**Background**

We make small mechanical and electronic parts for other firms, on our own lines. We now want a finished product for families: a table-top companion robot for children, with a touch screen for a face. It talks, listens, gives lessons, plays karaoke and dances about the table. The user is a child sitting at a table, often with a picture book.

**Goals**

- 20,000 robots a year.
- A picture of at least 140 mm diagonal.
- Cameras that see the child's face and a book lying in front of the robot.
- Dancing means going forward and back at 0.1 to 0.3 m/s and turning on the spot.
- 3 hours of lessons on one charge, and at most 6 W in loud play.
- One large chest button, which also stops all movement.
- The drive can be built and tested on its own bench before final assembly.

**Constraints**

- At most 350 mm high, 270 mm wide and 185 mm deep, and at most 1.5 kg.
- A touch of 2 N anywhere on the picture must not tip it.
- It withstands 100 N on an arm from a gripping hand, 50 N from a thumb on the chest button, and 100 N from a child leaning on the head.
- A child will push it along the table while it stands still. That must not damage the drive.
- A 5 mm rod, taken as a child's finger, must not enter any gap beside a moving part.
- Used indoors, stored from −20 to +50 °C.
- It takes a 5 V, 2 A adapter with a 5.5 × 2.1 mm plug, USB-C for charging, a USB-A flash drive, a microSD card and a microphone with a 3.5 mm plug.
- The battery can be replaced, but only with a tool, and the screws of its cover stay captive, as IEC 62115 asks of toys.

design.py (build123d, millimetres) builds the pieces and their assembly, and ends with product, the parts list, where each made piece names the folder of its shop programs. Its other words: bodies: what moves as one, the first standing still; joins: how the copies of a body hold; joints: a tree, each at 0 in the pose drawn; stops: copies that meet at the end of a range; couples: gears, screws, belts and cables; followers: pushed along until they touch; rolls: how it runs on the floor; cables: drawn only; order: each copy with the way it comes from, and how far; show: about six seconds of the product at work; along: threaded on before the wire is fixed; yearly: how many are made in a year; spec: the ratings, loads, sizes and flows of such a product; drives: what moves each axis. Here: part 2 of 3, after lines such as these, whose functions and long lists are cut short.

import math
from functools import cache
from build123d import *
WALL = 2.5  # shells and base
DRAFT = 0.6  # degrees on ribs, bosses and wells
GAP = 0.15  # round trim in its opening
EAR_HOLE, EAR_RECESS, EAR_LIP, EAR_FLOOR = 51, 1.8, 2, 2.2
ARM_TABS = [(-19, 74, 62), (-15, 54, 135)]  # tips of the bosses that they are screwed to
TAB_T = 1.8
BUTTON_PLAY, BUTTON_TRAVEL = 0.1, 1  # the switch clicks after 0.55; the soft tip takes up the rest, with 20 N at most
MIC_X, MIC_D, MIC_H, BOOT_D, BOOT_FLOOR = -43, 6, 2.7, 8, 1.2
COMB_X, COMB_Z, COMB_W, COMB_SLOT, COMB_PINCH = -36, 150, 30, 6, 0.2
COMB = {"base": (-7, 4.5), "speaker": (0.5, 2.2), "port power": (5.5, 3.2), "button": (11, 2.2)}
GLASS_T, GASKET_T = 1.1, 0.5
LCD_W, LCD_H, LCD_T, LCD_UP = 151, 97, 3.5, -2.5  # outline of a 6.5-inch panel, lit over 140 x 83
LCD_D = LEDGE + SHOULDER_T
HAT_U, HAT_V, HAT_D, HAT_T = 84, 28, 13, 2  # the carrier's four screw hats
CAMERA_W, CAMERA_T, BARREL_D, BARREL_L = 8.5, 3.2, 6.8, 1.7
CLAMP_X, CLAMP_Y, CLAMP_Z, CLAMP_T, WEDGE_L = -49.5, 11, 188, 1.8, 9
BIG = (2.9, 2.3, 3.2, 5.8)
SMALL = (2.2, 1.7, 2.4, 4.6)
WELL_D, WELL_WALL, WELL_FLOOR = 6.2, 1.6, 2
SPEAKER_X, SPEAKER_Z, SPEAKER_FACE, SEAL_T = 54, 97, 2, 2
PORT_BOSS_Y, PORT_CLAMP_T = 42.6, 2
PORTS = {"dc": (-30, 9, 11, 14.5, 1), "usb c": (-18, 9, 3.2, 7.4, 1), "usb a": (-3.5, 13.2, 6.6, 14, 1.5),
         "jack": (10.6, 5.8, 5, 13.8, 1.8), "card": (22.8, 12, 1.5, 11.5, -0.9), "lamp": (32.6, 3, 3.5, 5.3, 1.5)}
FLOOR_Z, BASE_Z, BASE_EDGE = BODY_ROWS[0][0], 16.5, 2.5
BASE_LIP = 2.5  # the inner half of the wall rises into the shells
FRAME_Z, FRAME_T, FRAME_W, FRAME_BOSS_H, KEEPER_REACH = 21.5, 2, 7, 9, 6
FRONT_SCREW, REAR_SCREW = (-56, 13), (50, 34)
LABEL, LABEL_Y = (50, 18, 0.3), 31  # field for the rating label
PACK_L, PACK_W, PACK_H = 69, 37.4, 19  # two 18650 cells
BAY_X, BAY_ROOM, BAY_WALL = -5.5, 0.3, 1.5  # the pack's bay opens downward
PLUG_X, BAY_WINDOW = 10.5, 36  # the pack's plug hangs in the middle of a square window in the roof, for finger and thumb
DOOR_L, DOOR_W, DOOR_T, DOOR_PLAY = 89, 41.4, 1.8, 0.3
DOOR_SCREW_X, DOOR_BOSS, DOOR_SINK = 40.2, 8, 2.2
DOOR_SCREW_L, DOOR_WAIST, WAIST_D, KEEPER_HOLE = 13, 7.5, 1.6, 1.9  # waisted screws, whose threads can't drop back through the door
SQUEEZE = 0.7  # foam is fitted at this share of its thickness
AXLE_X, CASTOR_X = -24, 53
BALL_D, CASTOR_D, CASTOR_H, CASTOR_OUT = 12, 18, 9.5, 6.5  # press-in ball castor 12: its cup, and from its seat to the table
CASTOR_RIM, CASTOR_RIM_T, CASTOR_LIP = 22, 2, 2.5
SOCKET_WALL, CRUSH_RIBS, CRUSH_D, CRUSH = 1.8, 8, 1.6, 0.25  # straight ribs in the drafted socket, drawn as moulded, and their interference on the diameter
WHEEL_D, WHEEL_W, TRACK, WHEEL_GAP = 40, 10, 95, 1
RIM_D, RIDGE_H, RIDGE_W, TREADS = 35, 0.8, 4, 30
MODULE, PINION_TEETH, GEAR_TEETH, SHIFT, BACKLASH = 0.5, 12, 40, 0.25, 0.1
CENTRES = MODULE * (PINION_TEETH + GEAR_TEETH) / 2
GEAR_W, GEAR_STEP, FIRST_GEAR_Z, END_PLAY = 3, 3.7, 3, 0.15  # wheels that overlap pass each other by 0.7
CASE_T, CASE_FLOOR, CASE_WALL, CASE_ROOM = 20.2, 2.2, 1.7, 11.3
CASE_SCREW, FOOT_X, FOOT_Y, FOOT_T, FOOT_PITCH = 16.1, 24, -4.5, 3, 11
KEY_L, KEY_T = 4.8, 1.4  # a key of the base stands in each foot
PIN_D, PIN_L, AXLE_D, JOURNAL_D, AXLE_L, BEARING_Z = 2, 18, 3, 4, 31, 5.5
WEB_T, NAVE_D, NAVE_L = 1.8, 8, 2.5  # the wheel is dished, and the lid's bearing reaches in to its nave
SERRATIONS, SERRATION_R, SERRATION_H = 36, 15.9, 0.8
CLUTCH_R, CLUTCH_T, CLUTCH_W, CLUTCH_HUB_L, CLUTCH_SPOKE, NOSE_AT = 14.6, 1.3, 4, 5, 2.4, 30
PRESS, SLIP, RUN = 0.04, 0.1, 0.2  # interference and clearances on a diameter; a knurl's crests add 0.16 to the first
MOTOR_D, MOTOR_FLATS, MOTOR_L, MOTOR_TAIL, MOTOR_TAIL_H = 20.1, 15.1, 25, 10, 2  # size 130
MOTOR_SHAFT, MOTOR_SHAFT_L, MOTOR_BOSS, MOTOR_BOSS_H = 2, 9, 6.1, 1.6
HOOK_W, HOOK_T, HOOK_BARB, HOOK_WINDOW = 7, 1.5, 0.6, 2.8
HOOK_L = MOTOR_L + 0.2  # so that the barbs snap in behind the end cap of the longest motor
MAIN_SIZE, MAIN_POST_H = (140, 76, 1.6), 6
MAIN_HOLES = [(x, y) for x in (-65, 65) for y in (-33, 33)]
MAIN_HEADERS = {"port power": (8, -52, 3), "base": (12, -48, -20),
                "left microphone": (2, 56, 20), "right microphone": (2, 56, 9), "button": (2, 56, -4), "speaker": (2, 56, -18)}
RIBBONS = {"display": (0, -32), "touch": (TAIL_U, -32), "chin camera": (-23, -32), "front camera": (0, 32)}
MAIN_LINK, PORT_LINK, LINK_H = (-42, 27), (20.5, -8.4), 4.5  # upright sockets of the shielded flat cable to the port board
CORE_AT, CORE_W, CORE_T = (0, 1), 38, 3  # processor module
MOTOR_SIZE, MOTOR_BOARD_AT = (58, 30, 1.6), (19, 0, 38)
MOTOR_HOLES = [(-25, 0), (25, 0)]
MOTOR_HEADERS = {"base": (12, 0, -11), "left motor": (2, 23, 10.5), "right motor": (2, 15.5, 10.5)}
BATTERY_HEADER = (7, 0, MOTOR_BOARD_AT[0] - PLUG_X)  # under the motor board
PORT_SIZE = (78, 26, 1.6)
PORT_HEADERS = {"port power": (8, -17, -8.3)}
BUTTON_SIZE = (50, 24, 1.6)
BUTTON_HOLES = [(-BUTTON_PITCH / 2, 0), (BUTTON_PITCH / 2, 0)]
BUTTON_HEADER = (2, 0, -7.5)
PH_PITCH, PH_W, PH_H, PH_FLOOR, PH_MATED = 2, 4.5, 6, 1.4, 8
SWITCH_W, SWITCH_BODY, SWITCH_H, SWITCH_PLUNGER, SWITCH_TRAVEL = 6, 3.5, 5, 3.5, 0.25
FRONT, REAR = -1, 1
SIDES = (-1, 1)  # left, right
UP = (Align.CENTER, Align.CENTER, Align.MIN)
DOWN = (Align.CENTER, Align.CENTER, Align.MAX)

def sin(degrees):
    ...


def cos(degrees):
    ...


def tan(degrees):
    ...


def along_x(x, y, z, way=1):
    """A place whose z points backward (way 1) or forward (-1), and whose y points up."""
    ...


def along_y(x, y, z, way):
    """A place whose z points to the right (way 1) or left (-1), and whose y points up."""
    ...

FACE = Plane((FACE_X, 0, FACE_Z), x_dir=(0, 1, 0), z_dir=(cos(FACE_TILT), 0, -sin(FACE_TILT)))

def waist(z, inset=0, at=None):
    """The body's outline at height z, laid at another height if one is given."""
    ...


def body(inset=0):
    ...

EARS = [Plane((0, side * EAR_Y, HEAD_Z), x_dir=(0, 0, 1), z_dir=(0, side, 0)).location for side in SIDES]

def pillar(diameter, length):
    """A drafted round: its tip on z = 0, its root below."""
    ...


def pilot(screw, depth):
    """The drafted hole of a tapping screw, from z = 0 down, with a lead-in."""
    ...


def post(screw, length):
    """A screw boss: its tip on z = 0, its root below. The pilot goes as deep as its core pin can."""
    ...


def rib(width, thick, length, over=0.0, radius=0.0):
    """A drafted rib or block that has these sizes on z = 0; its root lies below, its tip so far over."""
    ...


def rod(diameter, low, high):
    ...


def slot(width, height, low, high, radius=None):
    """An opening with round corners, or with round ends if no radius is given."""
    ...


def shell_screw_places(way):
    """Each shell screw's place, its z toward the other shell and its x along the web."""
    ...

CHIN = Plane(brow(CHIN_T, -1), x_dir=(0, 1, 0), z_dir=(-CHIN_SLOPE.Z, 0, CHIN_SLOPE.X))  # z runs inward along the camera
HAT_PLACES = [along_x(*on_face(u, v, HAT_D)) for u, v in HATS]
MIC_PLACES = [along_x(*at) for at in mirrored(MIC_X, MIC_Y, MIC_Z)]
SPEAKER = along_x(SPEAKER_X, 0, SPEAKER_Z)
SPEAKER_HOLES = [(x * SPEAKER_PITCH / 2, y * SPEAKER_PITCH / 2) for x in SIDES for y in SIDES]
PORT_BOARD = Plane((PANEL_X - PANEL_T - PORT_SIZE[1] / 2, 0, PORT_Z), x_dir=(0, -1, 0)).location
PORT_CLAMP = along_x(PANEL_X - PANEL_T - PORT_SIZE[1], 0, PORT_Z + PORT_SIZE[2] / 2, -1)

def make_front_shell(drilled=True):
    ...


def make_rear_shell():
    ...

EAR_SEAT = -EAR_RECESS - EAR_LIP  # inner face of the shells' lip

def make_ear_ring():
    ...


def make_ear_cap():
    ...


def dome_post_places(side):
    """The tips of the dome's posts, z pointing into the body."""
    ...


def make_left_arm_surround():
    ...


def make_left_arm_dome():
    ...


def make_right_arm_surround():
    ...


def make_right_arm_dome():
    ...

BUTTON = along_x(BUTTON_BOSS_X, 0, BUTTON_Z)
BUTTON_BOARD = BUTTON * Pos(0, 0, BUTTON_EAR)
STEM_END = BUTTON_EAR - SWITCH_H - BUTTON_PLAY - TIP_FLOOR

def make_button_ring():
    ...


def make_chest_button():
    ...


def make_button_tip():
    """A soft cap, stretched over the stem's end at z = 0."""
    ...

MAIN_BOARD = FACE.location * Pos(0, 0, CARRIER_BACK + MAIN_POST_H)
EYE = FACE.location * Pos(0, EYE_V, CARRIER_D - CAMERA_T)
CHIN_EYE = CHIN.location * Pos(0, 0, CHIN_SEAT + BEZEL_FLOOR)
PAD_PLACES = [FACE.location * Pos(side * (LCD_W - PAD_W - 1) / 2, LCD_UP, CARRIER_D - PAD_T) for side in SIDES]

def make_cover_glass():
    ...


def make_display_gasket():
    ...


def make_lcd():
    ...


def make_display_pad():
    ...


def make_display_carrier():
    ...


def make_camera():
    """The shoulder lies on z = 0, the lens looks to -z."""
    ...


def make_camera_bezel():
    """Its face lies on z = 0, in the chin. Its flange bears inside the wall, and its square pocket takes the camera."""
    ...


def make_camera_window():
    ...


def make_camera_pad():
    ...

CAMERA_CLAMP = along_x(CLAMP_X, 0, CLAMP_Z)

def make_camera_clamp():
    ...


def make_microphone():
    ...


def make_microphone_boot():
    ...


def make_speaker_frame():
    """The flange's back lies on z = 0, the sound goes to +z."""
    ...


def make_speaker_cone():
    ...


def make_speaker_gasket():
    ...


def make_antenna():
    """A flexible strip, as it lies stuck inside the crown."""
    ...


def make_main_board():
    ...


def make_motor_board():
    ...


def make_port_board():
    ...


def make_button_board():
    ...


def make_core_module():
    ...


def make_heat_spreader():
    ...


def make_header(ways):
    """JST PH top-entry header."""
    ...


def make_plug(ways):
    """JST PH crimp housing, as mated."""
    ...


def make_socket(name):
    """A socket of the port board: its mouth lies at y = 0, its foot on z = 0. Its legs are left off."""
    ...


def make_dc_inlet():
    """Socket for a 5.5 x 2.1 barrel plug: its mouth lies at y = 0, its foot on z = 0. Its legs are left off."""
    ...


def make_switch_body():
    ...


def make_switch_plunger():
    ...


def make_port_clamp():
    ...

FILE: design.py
# ---------------------------------------------------------------- base

DECK_Z = FLOOR_Z + WALL
AXLE_Z = WHEEL_D / 2
CASE_Y = TRACK / 2 - WHEEL_W / 2 - WHEEL_GAP - CASE_T
DRIVES = [along_y(AXLE_X, side * CASE_Y, AXLE_Z, side) for side in SIDES]
FEET = [Plane((side * FOOT_X - CENTRES / 2, FOOT_Y, CASE_T / 2), x_dir=(1, 0, 0), z_dir=(0, 1, 0)).location for side in SIDES]
FOOT_SCREWS = [foot * Pos(0, half * FOOT_PITCH / 2) for foot in FEET for half in SIDES]  # through case and lid, since the wheel overhangs both
BASE_SCREWS = [(x, side * y) for x, y in (FRONT_SCREW, REAR_SCREW) for side in SIDES]
CASTOR = Pos(CASTOR_X, 0, CASTOR_OUT)
PACK_Z = FLOOR_Z + DOOR_T
ROOF_Z = PACK_Z + PACK_H + SEAL_T * SQUEEZE
BAY = Pos(BAY_X, 0, 0)
BAY_L, BAY_W = PACK_L + 2 * BAY_ROOM, PACK_W + 2 * BAY_ROOM
ROOF = (BAY_X - BAY_L / 2, PLUG_X - BAY_WINDOW / 2)  # what the window leaves of it
DOOR_SEAT = FLOOR_Z + DOOR_SINK + DOOR_T
DOOR_SCREWS = [BAY * Pos(way * DOOR_SCREW_X, 0, DOOR_SEAT) * Rot(180, 0, 0) for way in (FRONT, REAR)]
DOOR_BOSS_H = DOOR_SCREW_L - DOOR_T + 2.5
MOTOR_BOARD = Plane(MOTOR_BOARD_AT, x_dir=(0, 1, 0)).location


def bay(wall=0.0):
    """The room for the pack, the door and the door's bosses; or what lies within a wall round it."""
    with BuildPart() as room:
        with Locations((0, 0, ROOF_Z + wall)):
            add(rib(BAY_L + 2 * wall, BAY_W + 2 * wall, ROOF_Z + wall - FLOOR_Z, radius=0.8 + wall))
        add(slot(DOOR_L + 2 * (DOOR_PLAY + wall), DOOR_W + 2 * (DOOR_PLAY + wall), FLOOR_Z, PACK_Z + wall, 4 + DOOR_PLAY + wall))
        add(slot(2 * (DOOR_SCREW_X + DOOR_PLAY + wall) + DOOR_BOSS, DOOR_BOSS + 2 * (DOOR_PLAY + wall), PACK_Z, DOOR_SEAT + wall))
    return BAY * room.part


def deck_rib(start, end, top):
    """A rib on the base's floor, along x or y between two places."""
    return Pos((start[0] + end[0]) / 2, (start[1] + end[1]) / 2, top) * rib(abs(end[0] - start[0]) or 1.3, abs(end[1] - start[1]) or 1.3, top - DECK_Z)


def base_openings():
    chord = 2 * math.sqrt((WHEEL_D / 2) ** 2 - (AXLE_Z - DECK_Z) ** 2)
    return [
        *[Pos(AXLE_X, side * TRACK / 2) * slot(chord + 3, WHEEL_W + 3, FLOOR_Z, DECK_Z, 2) for side in SIDES],
        CASTOR * pillar(CASTOR_RIM + 0.4, CASTOR_OUT), CASTOR * Pos(0, 0, CASTOR_H) * pillar(CASTOR_D + RUN, CASTOR_H),
        *[Pos(x, y, FRAME_Z) * rod(BIG[2], -WELL_FLOOR, 0) for x, y in BASE_SCREWS],
        *[Pos(x, y, FRAME_Z - WELL_FLOOR) * pillar(WELL_D, FRAME_Z) for x, y in BASE_SCREWS],
        Pos(PLUG_X, 0) * slot(BAY_WINDOW, BAY_WINDOW, ROOF_Z, ROOF_Z + BAY_WALL, 2),
    ]


def make_base_dish():
    lip, top, seat = WALL / 2 + GAP / 2, BASE_Z + BASE_LIP, AXLE_Z + FOOT_Y
    feet = [(drive * foot).position for drive in DRIVES for foot in FEET]
    with BuildPart() as ribs:
        for x, y, _ in feet:  # they tie the drives' posts to the bay and, where they pass the wheels, to the wall
            reach = 90 if abs(x - AXLE_X) > WHEEL_D / 2 else abs(y) + FOOT_PITCH / 2
            add(deck_rib((x, math.copysign(BAY_W / 2 - 2, y)), (x, math.copysign(reach, y)), seat - 2))
        for y in (-FRONT_SCREW[1], FRONT_SCREW[1]):
            add(deck_rib((-75, y), (BAY_X, y), seat - 2))
        add(deck_rib((BAY_X, 0), (75, 0), seat - 2))  # bay, castor and wall
        add(deck_rib(*[tuple((MOTOR_BOARD * Pos(x, y)).position) for x, y in MOTOR_HOLES], ROOF_Z - 2))  # the motor board's posts and the bay
        add(body(WALL / 2), mode=Mode.INTERSECT)
    with BuildPart() as base:
        add(body())
        split(bisect_by=Plane.XY.offset(BASE_Z), keep=Keep.BOTTOM)
        fillet(base.faces().sort_by(Axis.Z)[0].edges(), BASE_EDGE)
        extrude(Face(waist(BASE_Z, lip)), BASE_LIP, dir=(0, 0, 1))
        add(Solid.make_loft([waist(DECK_Z, WALL), waist(11, WALL), waist(BASE_Z, WALL), waist(BASE_Z, WALL - 0.05, at=top)], ruled=True), mode=Mode.SUBTRACT)
        add(bay(BAY_WALL))
        add(ribs.part)
        with Locations(*feet):
            add(rib(KEY_L, KEY_T, seat - DECK_Z, over=FOOT_T - 0.5))
        with Locations(*[(drive * screw).position for drive in DRIVES for screw in FOOT_SCREWS]):
            add(pillar(BIG[3], seat - DECK_Z))
            add(pilot(BIG, seat - DECK_Z), mode=Mode.SUBTRACT)
        with Locations(*[(x, y, FRAME_Z) for x, y in BASE_SCREWS]):
            add(pillar(WELL_D + 2 * WELL_WALL, FRAME_Z - DECK_Z))
        with Locations(*[(MOTOR_BOARD * Pos(x, y)).position for x, y in MOTOR_HOLES]):
            add(post(SMALL, MOTOR_BOARD_AT[2] - DECK_Z))
        for place in DOOR_SCREWS:  # a thread that has come out of its pilot lies free in the wider hole before it
            free = DOOR_WAIST - DOOR_T
            add(Pos(place.position) * Pos(0, 0, DOOR_BOSS_H) * pillar(SMALL[3], DOOR_BOSS_H - 0.5))
            add(place * Pos(0, 0, -free) * Rot(180, 0, 0) * pillar(SMALL[2], free), mode=Mode.SUBTRACT)
            add(place * Pos(0, 0, -free) * pilot(SMALL, DOOR_SCREW_L - DOOR_WAIST + 1), mode=Mode.SUBTRACT)
        with Locations(CASTOR):  # the castor's rim bears on the socket's shoulder, so no screw takes a landing
            add(rod(CASTOR_RIM + 2 * SOCKET_WALL + 0.4, DECK_Z - CASTOR_OUT, 2))
            add(Pos(0, 0, CASTOR_H) * pillar(CASTOR_D + 2 * SOCKET_WALL, CASTOR_H))
        with Locations((0, LABEL_Y, FLOOR_Z)):
            Box(*LABEL, align=UP, mode=Mode.SUBTRACT)
        add(bay(), mode=Mode.SUBTRACT)
        add(base_openings(), mode=Mode.SUBTRACT)
        with Locations(CASTOR):
            with PolarLocations((CASTOR_D - CRUSH + CRUSH_D) / 2, CRUSH_RIBS):
                Cone(CRUSH_D / 4, CRUSH_D / 2, 1.5, align=UP)  # lead-in
                add(rod(CRUSH_D, 1.5, CASTOR_H))
    return base.part


def make_base_frame():
    inset, top, boss = WALL + 0.3, FRAME_Z + FRAME_T, FRAME_Z + FRAME_BOSS_H
    with BuildPart() as frame:
        with BuildSketch(Plane.XY.offset(FRAME_Z)):
            add(Face(waist(FRAME_Z, inset, at=0)))
            add(Face(waist(FRAME_Z, inset + FRAME_W, at=0)), mode=Mode.SUBTRACT)
            for x, y in BASE_SCREWS:
                with Locations((x + math.copysign(4.5 if x < 0 else 2.5, x), y + math.copysign(1.5, y))):
                    Circle(8)
        extrude(amount=FRAME_T)
        outer, inner = (Solid.make_loft([waist(FRAME_Z, inset + FRAME_W - back, at=top), waist(FRAME_Z, inset + FRAME_W - back + lean, at=top + 2.8)])
                        for back, lean in ((1.9, 0.06), (0.4, -0.06)))
        add(outer - inner)  # rib
        with Locations(*[(x, y, boss) for x, y in BASE_SCREWS]):
            add(pillar(BIG[3], FRAME_BOSS_H - 1))
            add(pilot(BIG, FRAME_BOSS_H), mode=Mode.SUBTRACT)
            with Locations((0, 0, -FRAME_BOSS_H)):
                Cone(BIG[1] / 2 + 0.3, BIG[1] / 2 - 0.1, 0.4, align=UP, mode=Mode.SUBTRACT)
    return frame.part


def make_battery_pack():
    with BuildPart() as pack:
        with BuildSketch(Plane.YZ.shift_origin((0, 0, PACK_H / 2))):
            SlotOverall(PACK_W, PACK_H)
        extrude(amount=PACK_L / 2, both=True)
        fillet(pack.faces().filter_by(Plane.YZ).edges(), 1.5)
    return pack.part


def make_battery_pad():
    with BuildPart() as pad:
        with BuildSketch():
            RectangleRounded(ROOF[1] - ROOF[0] - 3, 12, 2)
        extrude(amount=SEAL_T)
    return pad.part


def make_battery_door():
    with BuildPart() as door:
        with BuildSketch(Plane.XY.shift_origin((BAY_X, 0, 0)).offset(FLOOR_Z)):
            RectangleRounded(DOOR_L, DOOR_W, 4)
        extrude(amount=DOOR_T)
        with BuildSketch(Plane.XY.shift_origin((BAY_X, 0, 0)).offset(PACK_Z)):  # ribs under the cells' shoulders
            with GridLocations(0, PACK_W - 2, 1, 2):
                Rectangle(PACK_L - 4, 1)
        extrude(amount=2.5)
        with Locations(*DOOR_SCREWS):  # the screws' heads lie above the underside
            add(rod(DOOR_BOSS, 0, DOOR_SINK))
            add(rod(KEEPER_HOLE, 0, DOOR_T), mode=Mode.SUBTRACT)
            add(rod(SMALL[3] + 0.2, DOOR_T, DOOR_T + DOOR_SINK), mode=Mode.SUBTRACT)
    return door.part


def make_castor_housing():
    """The rim's seat lies on z = 0. The bed of small balls is left out."""
    middle = BALL_D / 2 - CASTOR_OUT
    with BuildPart() as housing:
        Cylinder(CASTOR_D / 2, CASTOR_H, align=UP)
        fillet(housing.edges().group_by(Axis.Z)[-1], 2.2)
        Cylinder(CASTOR_RIM / 2, CASTOR_RIM_T, align=DOWN)
        Cone(BALL_D / 2 + 0.6, CASTOR_D / 2 + 0.5, CASTOR_LIP, align=DOWN)  # cover that keeps the ball in
        with Locations((0, 0, middle)):
            Sphere(BALL_D / 2 + 0.1, mode=Mode.SUBTRACT)
    return housing.part


def make_castor_ball():
    with BuildPart() as ball:
        with Locations((0, 0, BALL_D / 2 - CASTOR_OUT)):
            Sphere(BALL_D / 2)
    return ball.part


# ---------------------------------------------------------------- wheel drive, all

# Shaft centres from the motor to the axle, on equal triangles
SHAFTS = [(-CENTRES, 2 * CENTRES * sin(60)), (0, 2 * CENTRES * sin(60)), (-CENTRES / 2, CENTRES * sin(60)), (-CENTRES, 0), (0, 0)]
CASE_MIDDLE = SHAFTS[2]
CASE_SCREWS = [(CASE_MIDDLE[0] + side * CASE_SCREW, CASE_MIDDLE[1]) for side in SIDES]
GEAR_Z = [FIRST_GEAR_Z + k * GEAR_STEP for k in range(4)]
PIN_Z = (CASE_T - PIN_L) / 2
WHEEL_Z = CASE_T + WHEEL_GAP + WHEEL_W / 2
CLUTCH_Z = WHEEL_Z + WEB_T / 2 + END_PLAY
AXLE_END = CLUTCH_Z + CLUTCH_HUB_L - AXLE_L
JOURNAL = (GEAR_Z[3] + GEAR_W - AXLE_END, CLUTCH_Z - AXLE_END)  # the axle's two shoulders


def mesh_angles():
    """How each shaft is turned, so that its gear takes the pinion before it."""
    angles = [0.0]
    for (x0, y0), (x1, y1) in zip(SHAFTS, SHAFTS[1:]):
        line = math.degrees(math.atan2(y1 - y0, x1 - x0))
        angles.append(line + 180 - (180 - (line - angles[-1]) * PINION_TEETH) / GEAR_TEETH)
    return angles


def teeth(count, shift):
    """Involute spur teeth of 20 degrees, the first on +x."""
    pitch = MODULE * count / 2
    base, tip, root = pitch * cos(20), pitch + MODULE * (1 + shift), pitch - MODULE * (1.25 - shift)

    def half_angle(r):
        roll = math.degrees(math.acos(min(base / r, 1)))
        thick = MODULE * (math.pi / 2 + 2 * shift * tan(20)) - BACKLASH / 2
        return math.degrees(thick / 2 / pitch + tan(20) - tan(roll)) - 20 + roll

    def point(r, middle, way):
        return r * cos(middle + way * half_angle(r)), r * sin(middle + way * half_angle(r))

    with BuildSketch() as wheel:
        with BuildLine():
            for k in range(count):
                middle = 360 * k / count
                for way in SIDES:
                    ThreePointArc(*(point(r, middle, way) for r in (base, (base + tip) / 2, tip)))
                    Line(point(root, middle, way), point(base, middle, way))
                Line(point(tip, middle, -1), point(tip, middle, 1))
                Line(point(root, middle, 1), point(root, middle + 360 / count, -1))
        make_face()
    return wheel.sketch


def bore(diameter, low, high, lead=0.25):
    """A hole with a lead-in at each end."""
    r = diameter / 2
    with BuildPart() as hole:
        with BuildSketch(Plane.XZ):
            Polygon((0, low), (r + lead, low), (r, low + lead), (r, high - lead), (r + lead, high), (0, high), align=None)
        revolve(axis=Axis.Z)
    return hole.part


def make_motor_pinion():
    """The shaft's end stops on the floor of its bore."""
    deep = MOTOR_SHAFT_L - FIRST_GEAR_Z
    with BuildPart() as pinion:
        extrude(teeth(PINION_TEETH, SHIFT), GEAR_W)
        add(Pos(0, 0, deep + 1) * pillar(MOTOR_SHAFT + 2, deep + 1 - GEAR_W))
        add(bore(MOTOR_SHAFT - PRESS, 0, deep + 1).split(Plane.XY.offset(deep), Keep.BOTTOM), mode=Mode.SUBTRACT)
    return pinion.part


def make_cluster_gear():
    """It runs greased on its pin."""
    with BuildPart() as gear:
        extrude(teeth(GEAR_TEETH, -SHIFT), GEAR_W)
        extrude(teeth(PINION_TEETH, SHIFT), GEAR_W + GEAR_STEP)
        add(bore(PIN_D + RUN, 0, GEAR_W + GEAR_STEP), mode=Mode.SUBTRACT)
    return gear.part


def make_output_gear():
    with BuildPart() as gear:
        extrude(teeth(GEAR_TEETH, -SHIFT), GEAR_W)
        add(bore(AXLE_D - PRESS, 0, GEAR_W, 0.2), mode=Mode.SUBTRACT)
    return gear.part


def foot_slots():
    """Each takes two screws, one at the end in the case and one at the end in the lid, and the base's key across its middle."""
    r, half = BIG[2] / 2, FOOT_PITCH / 2
    with BuildPart() as opening:
        with BuildSketch(Plane.XY.offset(-0.1)):
            SlotCenterToCenter(FOOT_PITCH, BIG[2], rotation=90)
            Polygon((r, -half), (r + half * tan(DRAFT), 0), (r, half), (-r, half), (-r - half * tan(DRAFT), 0), (-r, -half), align=None)
            Rectangle(KEY_L + RUN, KEY_T + RUN)
        extrude(amount=FOOT_T + 0.2)
    return [foot * opening.part for foot in FEET]


def case_half():
    """What case and lid share, lying under their joint at z = 0: the tray, half of each foot, and the screw columns."""
    deep = CASE_T / 2
    with BuildPart() as half:
        with BuildSketch():
            with Locations(CASE_MIDDLE):
                RectangleRounded(CENTRES + 2 * (CASE_ROOM + CASE_WALL), SHAFTS[0][1] + 2 * (CASE_ROOM + CASE_WALL), CASE_ROOM + CASE_WALL)
        extrude(amount=-deep, taper=1)
        with Locations(Pos(CASE_MIDDLE[0], FOOT_Y + FOOT_T / 2, -FOOT_PITCH / 2) * Rot(180, 0, 0)):
            add(rib(2 * FOOT_X + 8, FOOT_T, FOOT_PITCH / 2, over=deep - FOOT_PITCH / 2))
        with BuildSketch():
            with Locations(CASE_MIDDLE):
                RectangleRounded(CENTRES + 2 * CASE_ROOM, SHAFTS[0][1] + 2 * CASE_ROOM, CASE_ROOM)
        extrude(amount=CASE_FLOOR - deep, taper=1, mode=Mode.SUBTRACT)
        with Locations(*CASE_SCREWS):
            add(pillar(SMALL[3] + 0.2, deep - 1))
        add([Pos(0, 0, -deep) * opening for opening in foot_slots()], mode=Mode.SUBTRACT)
    return half.part


def hook_windows():
    """Under each barb, where the steel that forms it comes through."""
    blade, out = Rot(180, 0, 0) * rib(HOOK_WINDOW, HOOK_W, HOOK_L + CASE_FLOOR), MOTOR_FLATS / 2 + 0.03 - HOOK_WINDOW / 2
    return [Pos(SHAFTS[0][0] + side * out, SHAFTS[0][1], -HOOK_L) * blade for side in SIDES]


def make_gear_case():
    flat, tip = MOTOR_FLATS / 2, HOOK_L + 2.5
    with BuildPart() as case:
        add(Pos(0, 0, CASE_T / 2) * case_half())
        for (x, y), z in zip(SHAFTS[1:4], GEAR_Z):
            add(Pos(x, y, z - END_PLAY) * pillar(PIN_D + 2.4, z - 1))
            add(Pos(x, y) * bore(PIN_D - PRESS, PIN_Z - 0.25, z - END_PLAY).split(Plane.XY.offset(PIN_Z)), mode=Mode.SUBTRACT)
        add(Pos(0, 0, BEARING_Z) * pillar(AXLE_D + 3, BEARING_Z - 1))
        add(bore(AXLE_D + RUN, 0, BEARING_Z).split(Plane.XY.offset(AXLE_END - END_PLAY)), mode=Mode.SUBTRACT)  # its floor takes the axle's thrust
        with Locations(*CASE_SCREWS):
            Cone(SMALL[2] / 2, SMALL[2] / 2 + 0.1, CASE_T / 2, align=UP, mode=Mode.SUBTRACT)
        with Locations(SHAFTS[0]):
            add(rod(MOTOR_BOSS + 0.1, 0, CASE_FLOOR), mode=Mode.SUBTRACT)
            with Locations(*[Pos(side * (flat + (HOOK_T - HOOK_BARB) / 2), 0, -tip) * Rot(180, 0, 0) for side in SIDES]):  # snap arms along the motor's flats
                add(rib(HOOK_T + HOOK_BARB, HOOK_W - 0.2, tip))
        add(hook_windows(), mode=Mode.SUBTRACT)
        with BuildSketch(Plane.XZ.shift_origin((SHAFTS[0][0], 0, 0)).offset(-SHAFTS[0][1])):  # lead-in of the barbs
            Polygon((-flat - 0.4, -tip), (flat + 0.4, -tip), (flat - HOOK_BARB - 0.1, -HOOK_L - 0.3), (HOOK_BARB + 0.1 - flat, -HOOK_L - 0.3), align=None)
        extrude(amount=HOOK_W, both=True, mode=Mode.SUBTRACT)
        with BuildSketch():  # cradle for the can
            with Locations(SHAFTS[0]):
                Circle(MOTOR_D / 2 + 1.5)
                Circle(MOTOR_D / 2 + 0.05, mode=Mode.SUBTRACT)
                Rectangle(10, 30, mode=Mode.INTERSECT)
        extrude(amount=-3)
    return case.part


def make_gear_lid():
    tops = [z + GEAR_W + GEAR_STEP for z in GEAR_Z[:3]]
    with BuildPart() as lid:
        add(Pos(0, 0, CASE_T / 2) * mirror(case_half(), Plane.XY, mode=Mode.PRIVATE))
        for (x, y), z in zip(SHAFTS[1:4], tops):
            add(Pos(x, y, z + END_PLAY) * Rot(180, 0, 0) * pillar(PIN_D + 2.4, CASE_T - z - 1))
            add(Pos(x, y) * bore(PIN_D + SLIP, z + END_PLAY, CASE_T).split(Plane.XY.offset(PIN_Z + PIN_L + END_PLAY), Keep.BOTTOM), mode=Mode.SUBTRACT)
        thrust = GEAR_Z[3] + GEAR_W + END_PLAY
        nose = WHEEL_Z - NAVE_L - 2 * END_PLAY
        add(Pos(0, 0, thrust) * Rot(180, 0, 0) * pillar(JOURNAL_D + 3, 2))
        add(Pos(0, 0, nose) * pillar(NAVE_D, nose - CASE_T))
        add(bore(JOURNAL_D + RUN, thrust, nose), mode=Mode.SUBTRACT)
        with Locations(*[Pos(x, y, CASE_T / 2) * Rot(180, 0, 0) for x, y in CASE_SCREWS]):
            add(pilot(SMALL, CASE_T / 2 - 1.4), mode=Mode.SUBTRACT)
    return lid.part


def make_motor():
    """Size 130 can: its face lies on z = 0, its flats look along x."""
    with BuildPart() as motor:
        with BuildSketch():
            Circle(MOTOR_D / 2)
            Rectangle(MOTOR_FLATS, MOTOR_D, mode=Mode.INTERSECT)
        extrude(amount=-MOTOR_L)
        fillet(motor.faces().sort_by(Axis.Z)[-1].edges(), 0.9)
        add(rod(MOTOR_BOSS, 0, MOTOR_BOSS_H))
        add(rod(MOTOR_TAIL, -MOTOR_L - MOTOR_TAIL_H, -MOTOR_L))
        add(rod(MOTOR_SHAFT + 0.04, -MOTOR_L, MOTOR_BOSS_H), mode=Mode.SUBTRACT)
        with Locations((0, -6.6, -MOTOR_L), (0, 6.6, -MOTOR_L)):
            Box(2, 0.4, 3, align=DOWN)  # terminals
    return motor.part


def steel_pin(diameter, length):
    with BuildPart() as pin:
        Cylinder(diameter / 2, length, align=UP)
        chamfer(pin.edges().filter_by(GeomType.CIRCLE), diameter / 10)
    return pin.part


def make_motor_shaft():
    """Knurled under the pinion."""
    return steel_pin(MOTOR_SHAFT, MOTOR_SHAFT_L + MOTOR_L - 0.1)


def make_gear_pin():
    return steel_pin(PIN_D, PIN_L)


def make_axle():
    """Output gear and clutch are pressed over its knurled ends, up to the shoulders of its journal."""
    with BuildPart() as axle:
        add(steel_pin(AXLE_D, AXLE_L))
        add(rod(JOURNAL_D, *JOURNAL))
    return axle.part


def polar(radius, angle):
    return radius * cos(angle), radius * sin(angle)


def make_wheel():
    """It turns on the axle's journal only when the clutch slips."""
    r, half, web, wall, nave = RIM_D / 2, WHEEL_W / 2, WEB_T / 2, 1.6, NAVE_D / 2
    with BuildPart() as wheel:
        with BuildSketch(Plane.XZ):
            Polygon((0, -NAVE_L), (nave, -NAVE_L), (nave + 0.1, -web), (r - wall - 0.1, -web), (r - wall, -half), (r - 0.06, -half), (r, -RIDGE_W / 2),
                    (r + RIDGE_H - 0.03, RIDGE_H - RIDGE_W / 2), (r + RIDGE_H, 0), (r + RIDGE_H - 0.03, RIDGE_W / 2 - RIDGE_H),
                    (r, RIDGE_W / 2), (r - 0.06, half), (0, half), align=None)
        revolve(axis=Axis.Z)
        for z, more in ((web, 0), (half, 0.06)):  # the serration, with its draft
            with BuildSketch(Plane.XY.offset(z)):
                Polygon(*[polar(SERRATION_R + more - k % 2 * SERRATION_H, 180 * k / SERRATIONS) for k in range(2 * SERRATIONS)], align=None)
        loft(ruled=True, mode=Mode.SUBTRACT)
        add(bore(JOURNAL_D + SLIP, -NAVE_L, web), mode=Mode.SUBTRACT)
        with PolarLocations((r - wall + nave) / 2 - 0.5, 5):
            Hole(3)
    return wheel.part


def make_clutch():
    """Two spokes carry two curved arms each, left and right, so that it slips alike both ways."""
    pitch, inner = 360 / SERRATIONS, CLUTCH_R - CLUTCH_T
    reach = pitch / 2 * (SERRATION_R - CLUTCH_R) / SERRATION_H  # a nose's flanks run like the serration's, down to its arm
    with BuildPart() as clutch:
        with BuildSketch():
            Circle(CLUTCH_R)
            Circle(inner, mode=Mode.SUBTRACT)
            Rectangle(CLUTCH_SPOKE, 2 * inner + CLUTCH_T)
            for middle in (0, 180):  # gaps between the arms' free ends
                Polygon((0, 0), *[polar(2 * CLUTCH_R, middle + way * (NOSE_AT - reach)) for way in SIDES], align=None, mode=Mode.SUBTRACT)
            for middle in (-NOSE_AT, NOSE_AT, 180 - NOSE_AT, 180 + NOSE_AT):
                Polygon(polar(CLUTCH_R - 0.1, middle - reach), polar(SERRATION_R - 0.12, middle - 0.6), polar(SERRATION_R - 0.12, middle + 0.6),
                        polar(CLUTCH_R - 0.1, middle + reach), align=None)
        extrude(amount=CLUTCH_W)
        add(rod(AXLE_D + 3.6, 0, CLUTCH_HUB_L))
        add(bore(AXLE_D - PRESS, 0, CLUTCH_HUB_L, 0.2), mode=Mode.SUBTRACT)
    return clutch.part


def make_tyre():
    r, half = RIM_D / 2 - 0.4, WHEEL_W / 2  # stretched over the rim
    with BuildPart() as tyre:
        with BuildSketch(Plane.XZ) as profile:
            Polygon((r, -half), (WHEEL_D / 2, -half), (WHEEL_D / 2, half), (r, half), (r, RIDGE_W / 2),
                    (r + RIDGE_H, RIDGE_W / 2 - RIDGE_H), (r + RIDGE_H, RIDGE_H - RIDGE_W / 2), (r, -RIDGE_W / 2), align=None)
            fillet(profile.vertices().group_by(Axis.X)[-1], 1)
        revolve(axis=Axis.Z)
        with PolarLocations(WHEEL_D / 2, TREADS):  # notches in both shoulders
            with Locations((0, 0, -half), (0, 0, half)):
                Box(1.4, 1.4, WHEEL_W - 3, mode=Mode.SUBTRACT)
    return tyre.part


def make_screw(screw, length):
    """Pan-head tapping screw with a cross recess."""
    d = screw[0]
    with BuildPart() as part:
        with BuildSketch(Plane.XZ):
            Polygon((0, -length), (0.1 * d, -length), (d / 2, 0.8 * d - length), (d / 2, 0), (0.95 * d, 0), (0.95 * d, 0.48 * d), (0.62 * d, 0.83 * d), (0, 0.83 * d), align=None)
        revolve(axis=Axis.Z)
        with BuildSketch(Plane.XY.offset(0.83 * d)):
            Rectangle(d, d / 5)
            Rectangle(d / 5, d)
        extrude(amount=-d / 2, mode=Mode.SUBTRACT)
    return part.part


def make_door_screw():
    """A tapping screw whose shank is waisted under the head."""
    with BuildPart() as screw:
        add(make_screw(SMALL, DOOR_SCREW_L))
        add(rod(SMALL[3], -DOOR_WAIST, 0) - rod(WAIST_D, -DOOR_WAIST, 0), mode=Mode.SUBTRACT)
    return screw.part


# ---------------------------------------------------------------- assembly

def on_board(board, size, x, y):
    return board * Pos(x, y, size[2])


# Every harness header: its ways and its place
HEADERS = {
    **{f"main {name}": (ways, on_board(MAIN_BOARD, MAIN_SIZE, x, y)) for name, (ways, x, y) in MAIN_HEADERS.items()},
    **{f"motor {name}": (ways, on_board(MOTOR_BOARD, MOTOR_SIZE, x, y)) for name, (ways, x, y) in MOTOR_HEADERS.items()},
    "motor battery": (BATTERY_HEADER[0], MOTOR_BOARD * Pos(*BATTERY_HEADER[1:]) * Rot(180, 0, 0)),
    **{f"port {name}": (ways, on_board(PORT_BOARD, PORT_SIZE, x, y)) for name, (ways, x, y) in PORT_HEADERS.items()},
    "button lead": (BUTTON_HEADER[0], on_board(BUTTON_BOARD, BUTTON_SIZE, *BUTTON_HEADER[1:])),
}
PH_WAYS = sorted({ways for ways, _ in HEADERS.values()})
SOCKETS = {"dc": "DC inlet", "usb c": "USB-C socket", "usb a": "USB-A socket", "jack": "Karaoke jack", "card": "Card socket", "lamp": "Charge lamp"}
SWITCH = BUTTON_BOARD * Rot(180, 0, 0)
CORE = on_board(MAIN_BOARD, MAIN_SIZE, *CORE_AT)


def headers(ways):
    return [place for count, place in HEADERS.values() if count == ways]


def socket_place(name):
    return on_board(PORT_BOARD, PORT_SIZE, PORTS[name][0], PORT_SIZE[1] / 2 + PORTS[name][4])


def on_shaft(drive, k, z):
    return drive * Pos(*SHAFTS[k], z) * Rot(0, 0, mesh_angles()[k])


if __name__ == "__main__":
    ear_ring, ear_cap, camera, microphone, boot = make_ear_ring(), make_ear_cap(), make_camera(), make_microphone(), make_microphone_boot()
    gear_case, gear_lid, motor, motor_shaft, gear_pin, axle = make_gear_case(), make_gear_lid(), make_motor(), make_motor_shaft(), make_gear_pin(), make_axle()
    pinion, cluster_gear, output_gear, wheel, tyre = make_motor_pinion(), make_cluster_gear(), make_output_gear(), make_wheel(), make_tyre()
    clutch, display_pad, door_screw = make_clutch(), make_display_pad(), make_door_screw()
    header, plug = ({ways: make(ways) for ways in PH_WAYS} for make in (make_header, make_plug))
    big, long_big = make_screw(BIG, 9.5), make_screw(BIG, 13)
    small, long_small, case_screw = make_screw(SMALL, 8), make_screw(SMALL, 9.5), make_screw(SMALL, 16)
    assembly = Compound(children=[
        Location() * make_front_shell(),  # Front shell-1
        Location() * make_rear_shell(),  # Rear shell-1
        *[place * Pos(0, 0, WELL_FLOOR) * long_big for place, _ in shell_screw_places(1)],  # Shell screw
        *[place * ear_ring for place in EARS],  # Ear ring
        *[place * ear_cap for place in EARS],  # Ear cap
        *[place * Pos(0, 0, EAR_SEAT - EAR_FLOOR) * Rot(180, 0, 0) * small for place in EARS],  # Ear screw
        Location() * make_left_arm_surround(),  # Left arm surround-1
        Location() * make_right_arm_surround(),  # Right arm surround-1
        Location() * make_left_arm_dome(),  # Left arm dome-1
        Location() * make_right_arm_dome(),  # Right arm dome-1
        *[place * Pos(0, 0, TAB_T) * long_small for side in SIDES for place in dome_post_places(side)],  # Dome screw
        *[along_x(x + TAB_T, side * y, z) * small for side in SIDES for x, y, z in ARM_TABS],  # Arm screw
        BUTTON * make_button_ring(),  # Button ring-1
        BUTTON * make_chest_button(),  # Chest button-1
        BUTTON * Pos(0, 0, STEM_END) * make_button_tip(),  # Button tip-1
        BUTTON_BOARD * make_button_board(),  # Button board-1
        SWITCH * make_switch_body(),  # Switch body-1

        SWITCH * make_switch_plunger(),  # Switch plunger-1
        *[on_board(BUTTON_BOARD, BUTTON_SIZE, x, y) * long_small for x, y in BUTTON_HOLES],  # Button screw
        FACE.location * make_cover_glass(),  # Cover glass-1
        FACE.location * Pos(0, 0, GLASS_T) * make_display_gasket(),  # Display gasket-1
        FACE.location * Pos(0, LCD_UP, LCD_D) * make_lcd(),  # LCD-1
        *[place * display_pad for place in PAD_PLACES],  # Display pad
        FACE.location * make_display_carrier(),  # Display carrier-1
        *[place * Pos(0, 0, HAT_T) * big for place in HAT_PLACES],  # Carrier screw
        *[place * camera for place in (EYE, CHIN_EYE)],  # Camera
        CHIN.location * make_camera_bezel(),  # Camera bezel-1
        CHIN.location * make_camera_window(),  # Camera window-1
        CHIN_EYE * Pos(0, 0, CAMERA_T) * make_camera_pad(),  # Camera pad-1
        CAMERA_CLAMP * make_camera_clamp(),  # Camera clamp-1
        *[CAMERA_CLAMP * Pos(side * CLAMP_Y, 0, CLAMP_T) * small for side in SIDES],  # Camera screw
        *[place * boot for place in MIC_PLACES],  # Microphone boot
        *[place * Pos(0, 0, BOOT_FLOOR) * microphone for place in MIC_PLACES],  # Microphone
        Location() * make_antenna(),  # Antenna-1
        MAIN_BOARD * make_main_board(),  # Main board-1
        CORE * make_core_module(),  # Processor module-1
        CORE * Pos(0, 0, CORE_T) * make_heat_spreader(),  # Heat spreader-1
        *[on_board(MAIN_BOARD, MAIN_SIZE, x, y) * small for x, y in MAIN_HOLES],  # Main board screw
        SPEAKER * make_speaker_frame(),  # Speaker frame-1
        SPEAKER * make_speaker_cone(),  # Speaker cone-1
        SPEAKER * Pos(0, 0, SPEAKER_FACE) * make_speaker_gasket(),  # Speaker gasket-1
        *[SPEAKER * Pos(x, y) * Rot(180, 0, 0) * big for x, y in SPEAKER_HOLES],  # Speaker screw
        PORT_BOARD * make_port_board(),  # Port board-1
        socket_place("dc") * make_dc_inlet(),  # DC inlet-1
        socket_place("usb c") * make_socket("usb c"),  # USB-C socket-1
        socket_place("usb a") * make_socket("usb a"),  # USB-A socket-1
        socket_place("jack") * make_socket("jack"),  # Karaoke jack-1
        socket_place("card") * make_socket("card"),  # Card socket-1
        socket_place("lamp") * make_socket("lamp"),  # Charge lamp-1
        PORT_CLAMP * make_port_clamp(),  # Port clamp-1
        *[PORT_CLAMP * Pos(side * PORT_BOSS_Y, 0, PORT_CLAMP_T) * big for side in SIDES],  # Port screw
        *[place * header[2] for place in headers(2)],  # Header PH2
        *[place * header[7] for place in headers(7)],  # Header PH7
        *[place * header[8] for place in headers(8)],  # Header PH8
        *[place * header[12] for place in headers(12)],  # Header PH12
        *[place * plug[2] for place in headers(2)],  # Plug PH2
        *[place * plug[7] for place in headers(7)],  # Plug PH7
        *[place * plug[8] for place in headers(8)],  # Plug PH8
        *[place * plug[12] for place in headers(12)],  # Plug PH12
        Location() * make_base_frame(),  # Base frame-1
        Location() * make_base_dish(),  # Base dish-1
        *[Pos(x, y, FRAME_Z - WELL_FLOOR) * Rot(180, 0, 0) * big for x, y in BASE_SCREWS],  # Base screw
        CASTOR * make_castor_housing(),  # Castor housing-1
        CASTOR * make_castor_ball(),  # Castor ball-1
        BAY * Pos(0, 0, PACK_Z) * make_battery_pack(),  # Battery pack-1
        Pos(sum(ROOF) / 2, 0, ROOF_Z - SEAL_T) * make_battery_pad(),  # Battery pad-1
        Location() * make_battery_door(),  # Battery door-1
        *[place * Pos(0, 0, DOOR_T) * door_screw for place in DOOR_SCREWS],  # Door screw
        MOTOR_BOARD * make_motor_board(),  # Motor board-1
        *[on_board(MOTOR_BOARD, MOTOR_SIZE, x, y) * small for x, y in MOTOR_HOLES],  # Motor board screw
        *[drive * gear_case for drive in DRIVES],  # Gear case
        *[drive * gear_lid for drive in DRIVES],  # Gear lid
        *[drive * Pos(x, y) * Rot(180, 0, 0) * case_screw for drive in DRIVES for x, y in CASE_SCREWS],  # Gear case screw
        *[drive * place * Pos(0, 0, FOOT_T) * big for drive in DRIVES for place in FOOT_SCREWS],  # Drive screw
        *[on_shaft(drive, 0, 0) * motor for drive in DRIVES],  # Motor
        *[on_shaft(drive, 0, 0.1 - MOTOR_L) * motor_shaft for drive in DRIVES],  # Motor shaft
        *[on_shaft(drive, 0, GEAR_Z[0]) * pinion for drive in DRIVES],  # Motor pinion
        *[on_shaft(drive, k, PIN_Z) * gear_pin for drive in DRIVES for k in (1, 2, 3)],  # Gear pin
        *[on_shaft(drive, k, GEAR_Z[k - 1]) * cluster_gear for drive in DRIVES for k in (1, 2, 3)],  # Cluster gear
        *[on_shaft(drive, 4, GEAR_Z[3]) * output_gear for drive in DRIVES],  # Output gear
        *[drive * Pos(0, 0, AXLE_END) * axle for drive in DRIVES],  # Axle
        *[drive * Pos(0, 0, CLUTCH_Z) * clutch for drive in DRIVES],  # Clutch
        *[drive * Pos(0, 0, WHEEL_Z) * wheel for drive in DRIVES],  # Wheel
        *[drive * Pos(0, 0, WHEEL_Z) * tyre for drive in DRIVES],  # Tyre
    ])


# ---------------------------------------------------------------- product

WHITE, PINK, BLACK = "white plastic", "#e68fb4 plastic", "black plastic"
HANDS = ("left", "right")
STAGE = GEAR_TEETH / PINION_TEETH
LEAD_Y, LEAD_Z = -11.5, PACK_Z + PACK_H + 0.6  # the pack's lead lies along its top, long enough to take it out
BACK, FORWARD, ABOVE, BELOW = [1, 0, 0], [-1, 0, 0], [0, 0, 1], [0, 0, -1]


def xyz(vector):
    return [round(value, 3) for value in Vector(vector)]


def made(name, material, finish):
    return {name: {"folder": name.lower().replace(" ", "_"), "material": material, "finish": finish}}


def bought(name, what, material, finish, grams):
    return {name: {"bought": what, "material": material, "finish": finish, "grams": grams}}


def copies(name, count, first=1):
    return [f"{name}-{first + k}" for k in range(count)]


def put(names, way=None, travel=150):
    names = [names] if isinstance(names, str) else names
    return {"put": names, "from": xyz(way), "travel": travel} if way else {"put": names}


def put_round(names, *moves):
    """Fitted by several straight moves, given from its place outward."""
    return {"put": [names] if isinstance(names, str) else names, "path": [xyz(move) for move in moves]}


def connector(kind, key):
    """The name of a header's copy, or of its plug's."""
    ways = HEADERS[key][0]
    return f"{kind} PH{ways}-{[k for k in HEADERS if HEADERS[k][0] == ways].index(key) + 1}"


def connectors(kind, board):
    return [connector(kind, key) for key in HEADERS if key.startswith(board)]


def drive_train(k):
    """One drive's shafts from the motor to the wheel: the body's name, and the copy that has its teeth."""
    gears = copies("Cluster gear", 3, 3 * k + 1)
    return [(f"{HANDS[k]} rotor", f"Motor pinion-{k + 1}"), *[(f"{HANDS[k]} gear {n + 1}", gear) for n, gear in enumerate(gears)], (f"{HANDS[k]} wheel", f"Output gear-{k + 1}")]


def drive_steps(k):
    n, out, inward = k + 1, [0, SIDES[k], 0], [0, -SIDES[k], 0]
    return [
        {"group": f"{HANDS[k]} axle", "steps": [put(f"Axle-{n}"), put(f"Output gear-{n}", inward, 25)]},
        {"group": f"{HANDS[k]} tyre", "steps": [put(f"Wheel-{n}"), put(f"Tyre-{n}", out, 15)]},
        {"group": f"{HANDS[k]} drive", "steps": [
            put(f"Gear case-{n}"), put([f"Motor-{n}", f"Motor shaft-{n}"], inward, 40), put(f"Motor pinion-{n}", out, 20),
            put(copies("Gear pin", 3, 3 * k + 1), out, 20), *[put(gear, out, 20) for gear in copies("Cluster gear", 3, 3 * k + 1)],
            put(f"@{HANDS[k]} axle", out, 25), put(f"Gear lid-{n}", out, 30), put(copies("Gear case screw", 2, 2 * k + 1), inward, 50), put(f"@{HANDS[k]} tyre", out, 20),
            put(f"Clutch-{n}", out, 20)]},
    ]


def trim_steps(k):
    n, hand, out, inward = k + 1, HANDS[k].capitalize(), [0, SIDES[k], 0], [0, -SIDES[k], 0]
    return [
        {"group": f"{HANDS[k]} arm", "steps": [put(f"{hand} arm surround-1"), put(f"{hand} arm dome-1", out, 50), put(copies("Dome screw", 2, 2 * k + 1), inward, 50)]},
        {"group": f"{HANDS[k]} ear", "steps": [put(f"Ear ring-{n}"), put(f"Ear cap-{n}", out, 15), put(f"Ear screw-{n}", inward, 15)]},
    ]


def cable(d, finish, start, way, end):
    """A lead between two terminals, each a place whose z points out along the lead, by way of some points."""
    points = [start.position, *map(Vector, way), end.position]
    directions = [Plane(start).z_dir, *[(after - before).normalized() for before, after in zip(points, points[2:])], -Plane(end).z_dir]
    return {"d": d, "finish": finish, "through": [["chassis", xyz(point), xyz(direction)] for point, direction in zip(points, directions)]}


def contact(key, x=0.0):
    """Where a wire leaves its plug."""
    return HEADERS[key][1] * Pos(x, 0, PH_MATED)


def wires(starts, way, key, colours=("red", "black")):
    """Single wires side by side, from their terminals to a plug: red and black, unless other colours are given."""
    leads = []
    for k, (start, colour) in enumerate(zip(starts, colours)):
        across = k - (len(starts) - 1) / 2
        end = contact(key, across * PH_PITCH)
        leads.append(cable(1, f"{colour} plastic", start, [*(Vector(point) + 1.2 * across * Plane(end).x_dir for point in way), (end * Pos(0, 0, 5)).position], end))
    return leads


def combed(name):
    """A lead's way down through its slot of the comb."""
    y, width = COMB[name]
    return [(COMB_X + width / 2 + 0.5, y, COMB_Z + rise) for rise in (5, 0, -5)]


def microphone_pads(k):
    return [MIC_PLACES[k] * Pos(side * 1.1, 0, BOOT_FLOOR + MIC_H + 0.2) for side in SIDES]


def motor_tags(k):
    return [on_shaft(DRIVES[k], 0, -MOTOR_L - 3) * Pos(0, side * 6.6) * Rot(180, 0, 0) for side in SIDES]


def ribbon(name, start, *way):
    """A flat cable from its part to its connector at the main board's edge; only its thickness is drawn."""
    x, y = RIBBONS[name]
    edge = math.copysign(1, y)
    mouth = on_board(MAIN_BOARD, MAIN_SIZE, x, y + 3 * edge) * Pos(0, 0, 0.8) * Rot(-90 * edge, 0, 0)
    return cable(0.3, "#c8862e plastic", start, [*way, (mouth * Pos(0, 0, 6)).position], mouth)


def link(board, size, at):
    """The mouth of an upright socket of the flat cable."""
    return on_board(board, size, *at) * Pos(0, 0, LINK_H)


product = {
    "name": "Voltix companion robot",
    "yearly": 20000,
    "pieces": {
        **made("Front shell", "ABS", WHITE), **made("Rear shell", "ABS", WHITE), **made("Base dish", "ABS", PINK), **made("Base frame", "ABS", WHITE),
        **made("Ear ring", "ABS", PINK), **made("Ear cap", "ABS", PINK),
        **made("Left arm surround", "ABS", PINK), **made("Right arm surround", "ABS", PINK), **made("Left arm dome", "ABS", WHITE), **made("Right arm dome", "ABS", WHITE),
        **made("Button ring", "ABS", PINK), **made("Chest button", "ABS", WHITE), **made("Button tip", "silicone", "black rubber"),
        **made("Display gasket", "foam", "black foam"),
        **made("Display pad", "foam", "black foam"), **made("Display carrier", "ABS", BLACK),
        **made("Camera bezel", "ABS", BLACK), **made("Camera window", "PC", "clear"), **made("Camera pad", "foam", "black foam"),
        **made("Camera clamp", "ABS", BLACK), **made("Microphone boot", "silicone", "black rubber"),
        **made("Main board", "FR4", "green plastic"), **made("Motor board", "FR4", "green plastic"),
        **made("Port board", "FR4", "green plastic"), **made("Button board", "FR4", "green plastic"),
        **made("Heat spreader", "aluminium 1050-H14", "aluminium"), **made("Speaker gasket", "foam", "black foam"), **made("Port clamp", "ABS", BLACK),
        **made("Battery pad", "foam", "black foam"), **made("Battery door", "ABS", PINK), **made("Clutch", "acetal (POM)", BLACK),
        **made("Gear case", "acetal (POM)", BLACK), **made("Gear lid", "acetal (POM)", BLACK),
        **made("Motor pinion", "acetal (POM)", WHITE), **made("Cluster gear", "acetal (POM)", WHITE), **made("Output gear", "acetal (POM)", WHITE),
        **made("Axle", "cold-heading steel C10C", "steel"), **made("Wheel", "ABS", WHITE), **made("Tyre", "rubber", "black rubber"),
        **bought("Cover glass", "capacitive touch screen 199 x 129 x 1.1, sensor on cover glass, 3.3 V", "glass", "clear", 67),
        **bought("LCD", "6.5-inch LCD panel 1024 x 600 with LED backlight, 151 x 97 x 3.5, active area 140 x 83", "glass", "#55565a plastic", 111),  # glass, films and a steel back
        **bought("Camera", "2-megapixel camera module 8.5 x 8.5 with ribbon, 2.8 V and 1.8 V", "PC", BLACK, 0.4),
        **bought("Microphone", "electret microphone capsule 6 x 2.7", "aluminium", "aluminium", 0.2),
        **bought("Antenna", "self-adhesive flexible antenna 40 x 10, 5.8 GHz, with coaxial lead", "PET", BLACK, 0.3),
        **bought("Processor module", "Android processor module 38 x 38 with radio and power manager, 1 GB and 16 GB, 3.4 to 5.2 V, 2 W", "FR4", "steel", 9),
        **bought("Speaker frame", "full-range loudspeaker 40 x 40 x 18, 4 ohm 3 W", "steel", "zinc steel", 43),
        **bought("Speaker cone", "full-range loudspeaker 40 x 40 x 18, 4 ohm 3 W", "card", "black rubber", 0.8),
        **bought("Switch body", "tactile switch 6 x 6 x 5, surface mount, 2.6 N", "PA6", BLACK, 0.25),
        **bought("Switch plunger", "tactile switch 6 x 6 x 5, surface mount, 2.6 N", "PA6", BLACK, 0.03),
        **bought("DC inlet", "DC socket for a 5.5 x 2.1 plug, 5 V 2.5 A", "PA6", BLACK, 1.65),
        **bought("USB-C socket", "USB Type-C receptacle", "stainless steel 304", "steel", 0.6),
        **bought("USB-A socket", "USB Standard-A receptacle", "stainless steel 304", "steel", 1.8),
        **bought("Karaoke jack", "3.5 mm jack socket PJ-320D", "PA6", BLACK, 0.5),
        **bought("Card socket", "microSD card socket", "stainless steel 304", "steel", 0.4),
        **bought("Charge lamp", "red LED 3 mm, 2 V 5 mA", "PC", "red plastic", 0.1),
        **{k: v for ways in PH_WAYS for k, v in bought(f"Header PH{ways}", f"JST PH header B{ways}B-PH-K, 2 A", "PA6", WHITE, 0.06 * (ways + 1)).items()},
        **{k: v for ways in PH_WAYS for k, v in bought(f"Plug PH{ways}", f"JST PH plug PHR-{ways}, 2 A", "PA6", WHITE, 0.06 * (ways + 1)).items()},
        **bought("Battery pack", "lithium-ion pack of two 18650 cells, 3.7 V 5000 mAh, with protection board and thermistor", "steel", "blue plastic", 100),
        **bought("Motor", "brushed DC motor size 130 with knurled shaft, 3.7 V 1 W, 13000 rpm", "steel", "zinc steel", 16.6),
        **bought("Motor shaft", "brushed DC motor size 130 with knurled shaft, 3.7 V 1 W, 13000 rpm", "steel", "steel", 0.7),
        "Gear pin": {"bought": "ISO2338 2x18"},
        **bought("Castor housing", "ball castor 12, press-in 18, steel ball, 8 kg", "zinc steel", "zinc steel", 15.8),
        **bought("Castor ball", "ball castor 12, press-in 18, steel ball, 8 kg", "bearing steel", "chrome", 7.1),
        "Door screw": {"bought": "captive pan-head screw for plastics 2.2 x 13, waisted to 1.6", "material": "steel", "finish": "zinc steel", "grams": 0.35,
                       "threads": [{"male": True, "d": SMALL[0], "pitch": -1, "from": [0, 0, -DOOR_WAIST], "to": [0, 0, -DOOR_SCREW_L]}]},
        **{f"{use} screw": {"bought": "TAPPING 2.9x9.5"} for use in ("Carrier", "Speaker", "Port", "Base", "Drive")},
        "Shell screw": {"bought": "TAPPING 2.9x13"},
        **{f"{use} screw": {"bought": "TAPPING 2.2x8"} for use in ("Ear", "Arm", "Camera", "Main board", "Motor board")},
        **{f"{use} screw": {"bought": "TAPPING 2.2x9.5"} for use in ("Dome", "Button")},
        "Gear case screw": {"bought": "TAPPING 2.2x16"},
    },
    "bodies": {
        "chassis": ["Front shell-1"],
        "button": ["Chest button-1", "Button tip-1"],
        "switch": ["Switch plunger-1"],
        "castor": ["Castor ball-1"],
        **{name: [gear] for k in (0, 1) for name, gear in drive_train(k)[1:4]},
        **{f"{hand} rotor": [f"Motor shaft-{n}", f"Motor pinion-{n}"] for n, hand in enumerate(HANDS, 1)},
        **{f"{hand} wheel": [f"Axle-{n}", f"Output gear-{n}", f"Clutch-{n}", f"Wheel-{n}", f"Tyre-{n}"] for n, hand in enumerate(HANDS, 1)},
    },
    "joins": [
        # Gaskets, pads, window and antenna are self-adhesive, and the spreader lies on thermal tape
        ["Display gasket-1", "Front shell-1", "glue"], ["Cover glass-1", "Display gasket-1", "glue"],
        *[[pad, "Display carrier-1", "glue"] for pad in copies("Display pad", 2)], ["Camera pad-1", "Camera-2", "glue"],
        ["Camera window-1", "Camera bezel-1", "glue"], ["Antenna-1", "Front shell-1", "glue"], ["Heat spreader-1", "Processor module-1", "glue"],
        ["Castor housing-1", "Base dish-1", "press"],
        ["Speaker gasket-1", "Speaker cone-1", "glue"], ["Battery pad-1", "Base dish-1", "glue"],
        ["Processor module-1", "Main board-1", "solder"], ["Switch body-1", "Button board-1", "solder"],
        *[[f"{name}-1", "Port board-1", "solder"] for name in SOCKETS.values()],
        *[[connector("Header", key), f"{key.split()[0].capitalize()} board-1", "solder"] for key in HEADERS],
        *[[connector("Plug", key), connector("Header", key), "press"] for key in HEADERS],  # a friction lock that is pulled by hand
        *[[f"{hub}-{n}", f"{shaft}-{n}", "press"] for n in (1, 2)
          for hub, shaft in (("Motor pinion", "Motor shaft"), ("Output gear", "Axle"), ("Clutch", "Axle"))],  # on knurls that are drawn plain
        # Rubber that is stretched on or squeezed in by hand, drawn at its moulded size
        *[[f"{first}-{n}", f"{second}-{n}", "press"] for n in (1, 2) for first, second in (("Microphone", "Microphone boot"), ("Tyre", "Wheel"))],
        *[[f"Microphone boot-{n}", "Front shell-1", "press"] for n in (1, 2)], ["Button tip-1", "Chest button-1", "press"],
        *[[f"Motor-{n}", f"Gear case-{n}", "snap"] for n in (1, 2)],
        *[[pin, f"Gear case-{k // 3 + 1}", "press"] for k, pin in enumerate(copies("Gear pin", 6))],  # only to stand until the lid takes their other ends and shuts them in
    ],
    "joints": [
        *[{"name": name, "type": "hinge", "on": "chassis", "moves": name, "at": xyz(on_shaft(drive, n, CASE_T / 2).position), "axis": [0, -1, 0]}
          for k, drive in enumerate(DRIVES) for n, (name, _) in enumerate(drive_train(k))],
        {"name": "castor", "type": "hinge", "on": "chassis", "moves": "castor", "at": [CASTOR_X, 0, BALL_D / 2], "axis": [0, -1, 0]},  # it rolls every way
        {"name": "button", "type": "slide", "on": "chassis", "moves": "button", "at": xyz(BUTTON.position), "axis": BACK, "range": [0, BUTTON_TRAVEL]},
        {"name": "switch", "type": "slide", "on": "chassis", "moves": "switch", "at": xyz(BUTTON.position), "axis": BACK, "range": [0, SWITCH_TRAVEL]},
    ],
    "followers": [{"joint": "switch", "between": ["Switch plunger-1", "Button tip-1"], "toward": -1}],  # the switch's own dome pushes both back
    "stops": [{"joint": "button", "at": 0, "between": ["Chest button-1", "Button ring-1"]},
              {"joint": "button", "at": BUTTON_TRAVEL, "between": ["Chest button-1", "Button board-1"]}],
    "couples": [{"follows": fast, "drive": slow, "ratio": -STAGE, "between": [small_gear, large_gear]}
                for k in (0, 1) for (slow, large_gear), (fast, small_gear) in zip(drive_train(k)[::-1], drive_train(k)[-2::-1])],
    # 0.7 mN m running and 1.27 at the driver's limit of 0.75 A, through 123.5 : 1 at 65 %; the speed is that at rated torque, after the driver's drop
    "drives": [{"joint": f"{hand} wheel", "by": [f"Motor-{n}", f"Motor shaft-{n}"], "rated": 0.055, "peak": 0.1, "speed": 410} for n, hand in enumerate(HANDS, 1)],
    "rolls": {"along": FORWARD, "wheels": [*[[f"{hand} wheel", f"Tyre-{n}"] for n, hand in enumerate(HANDS, 1)], ["castor", "Castor ball-1"]]},
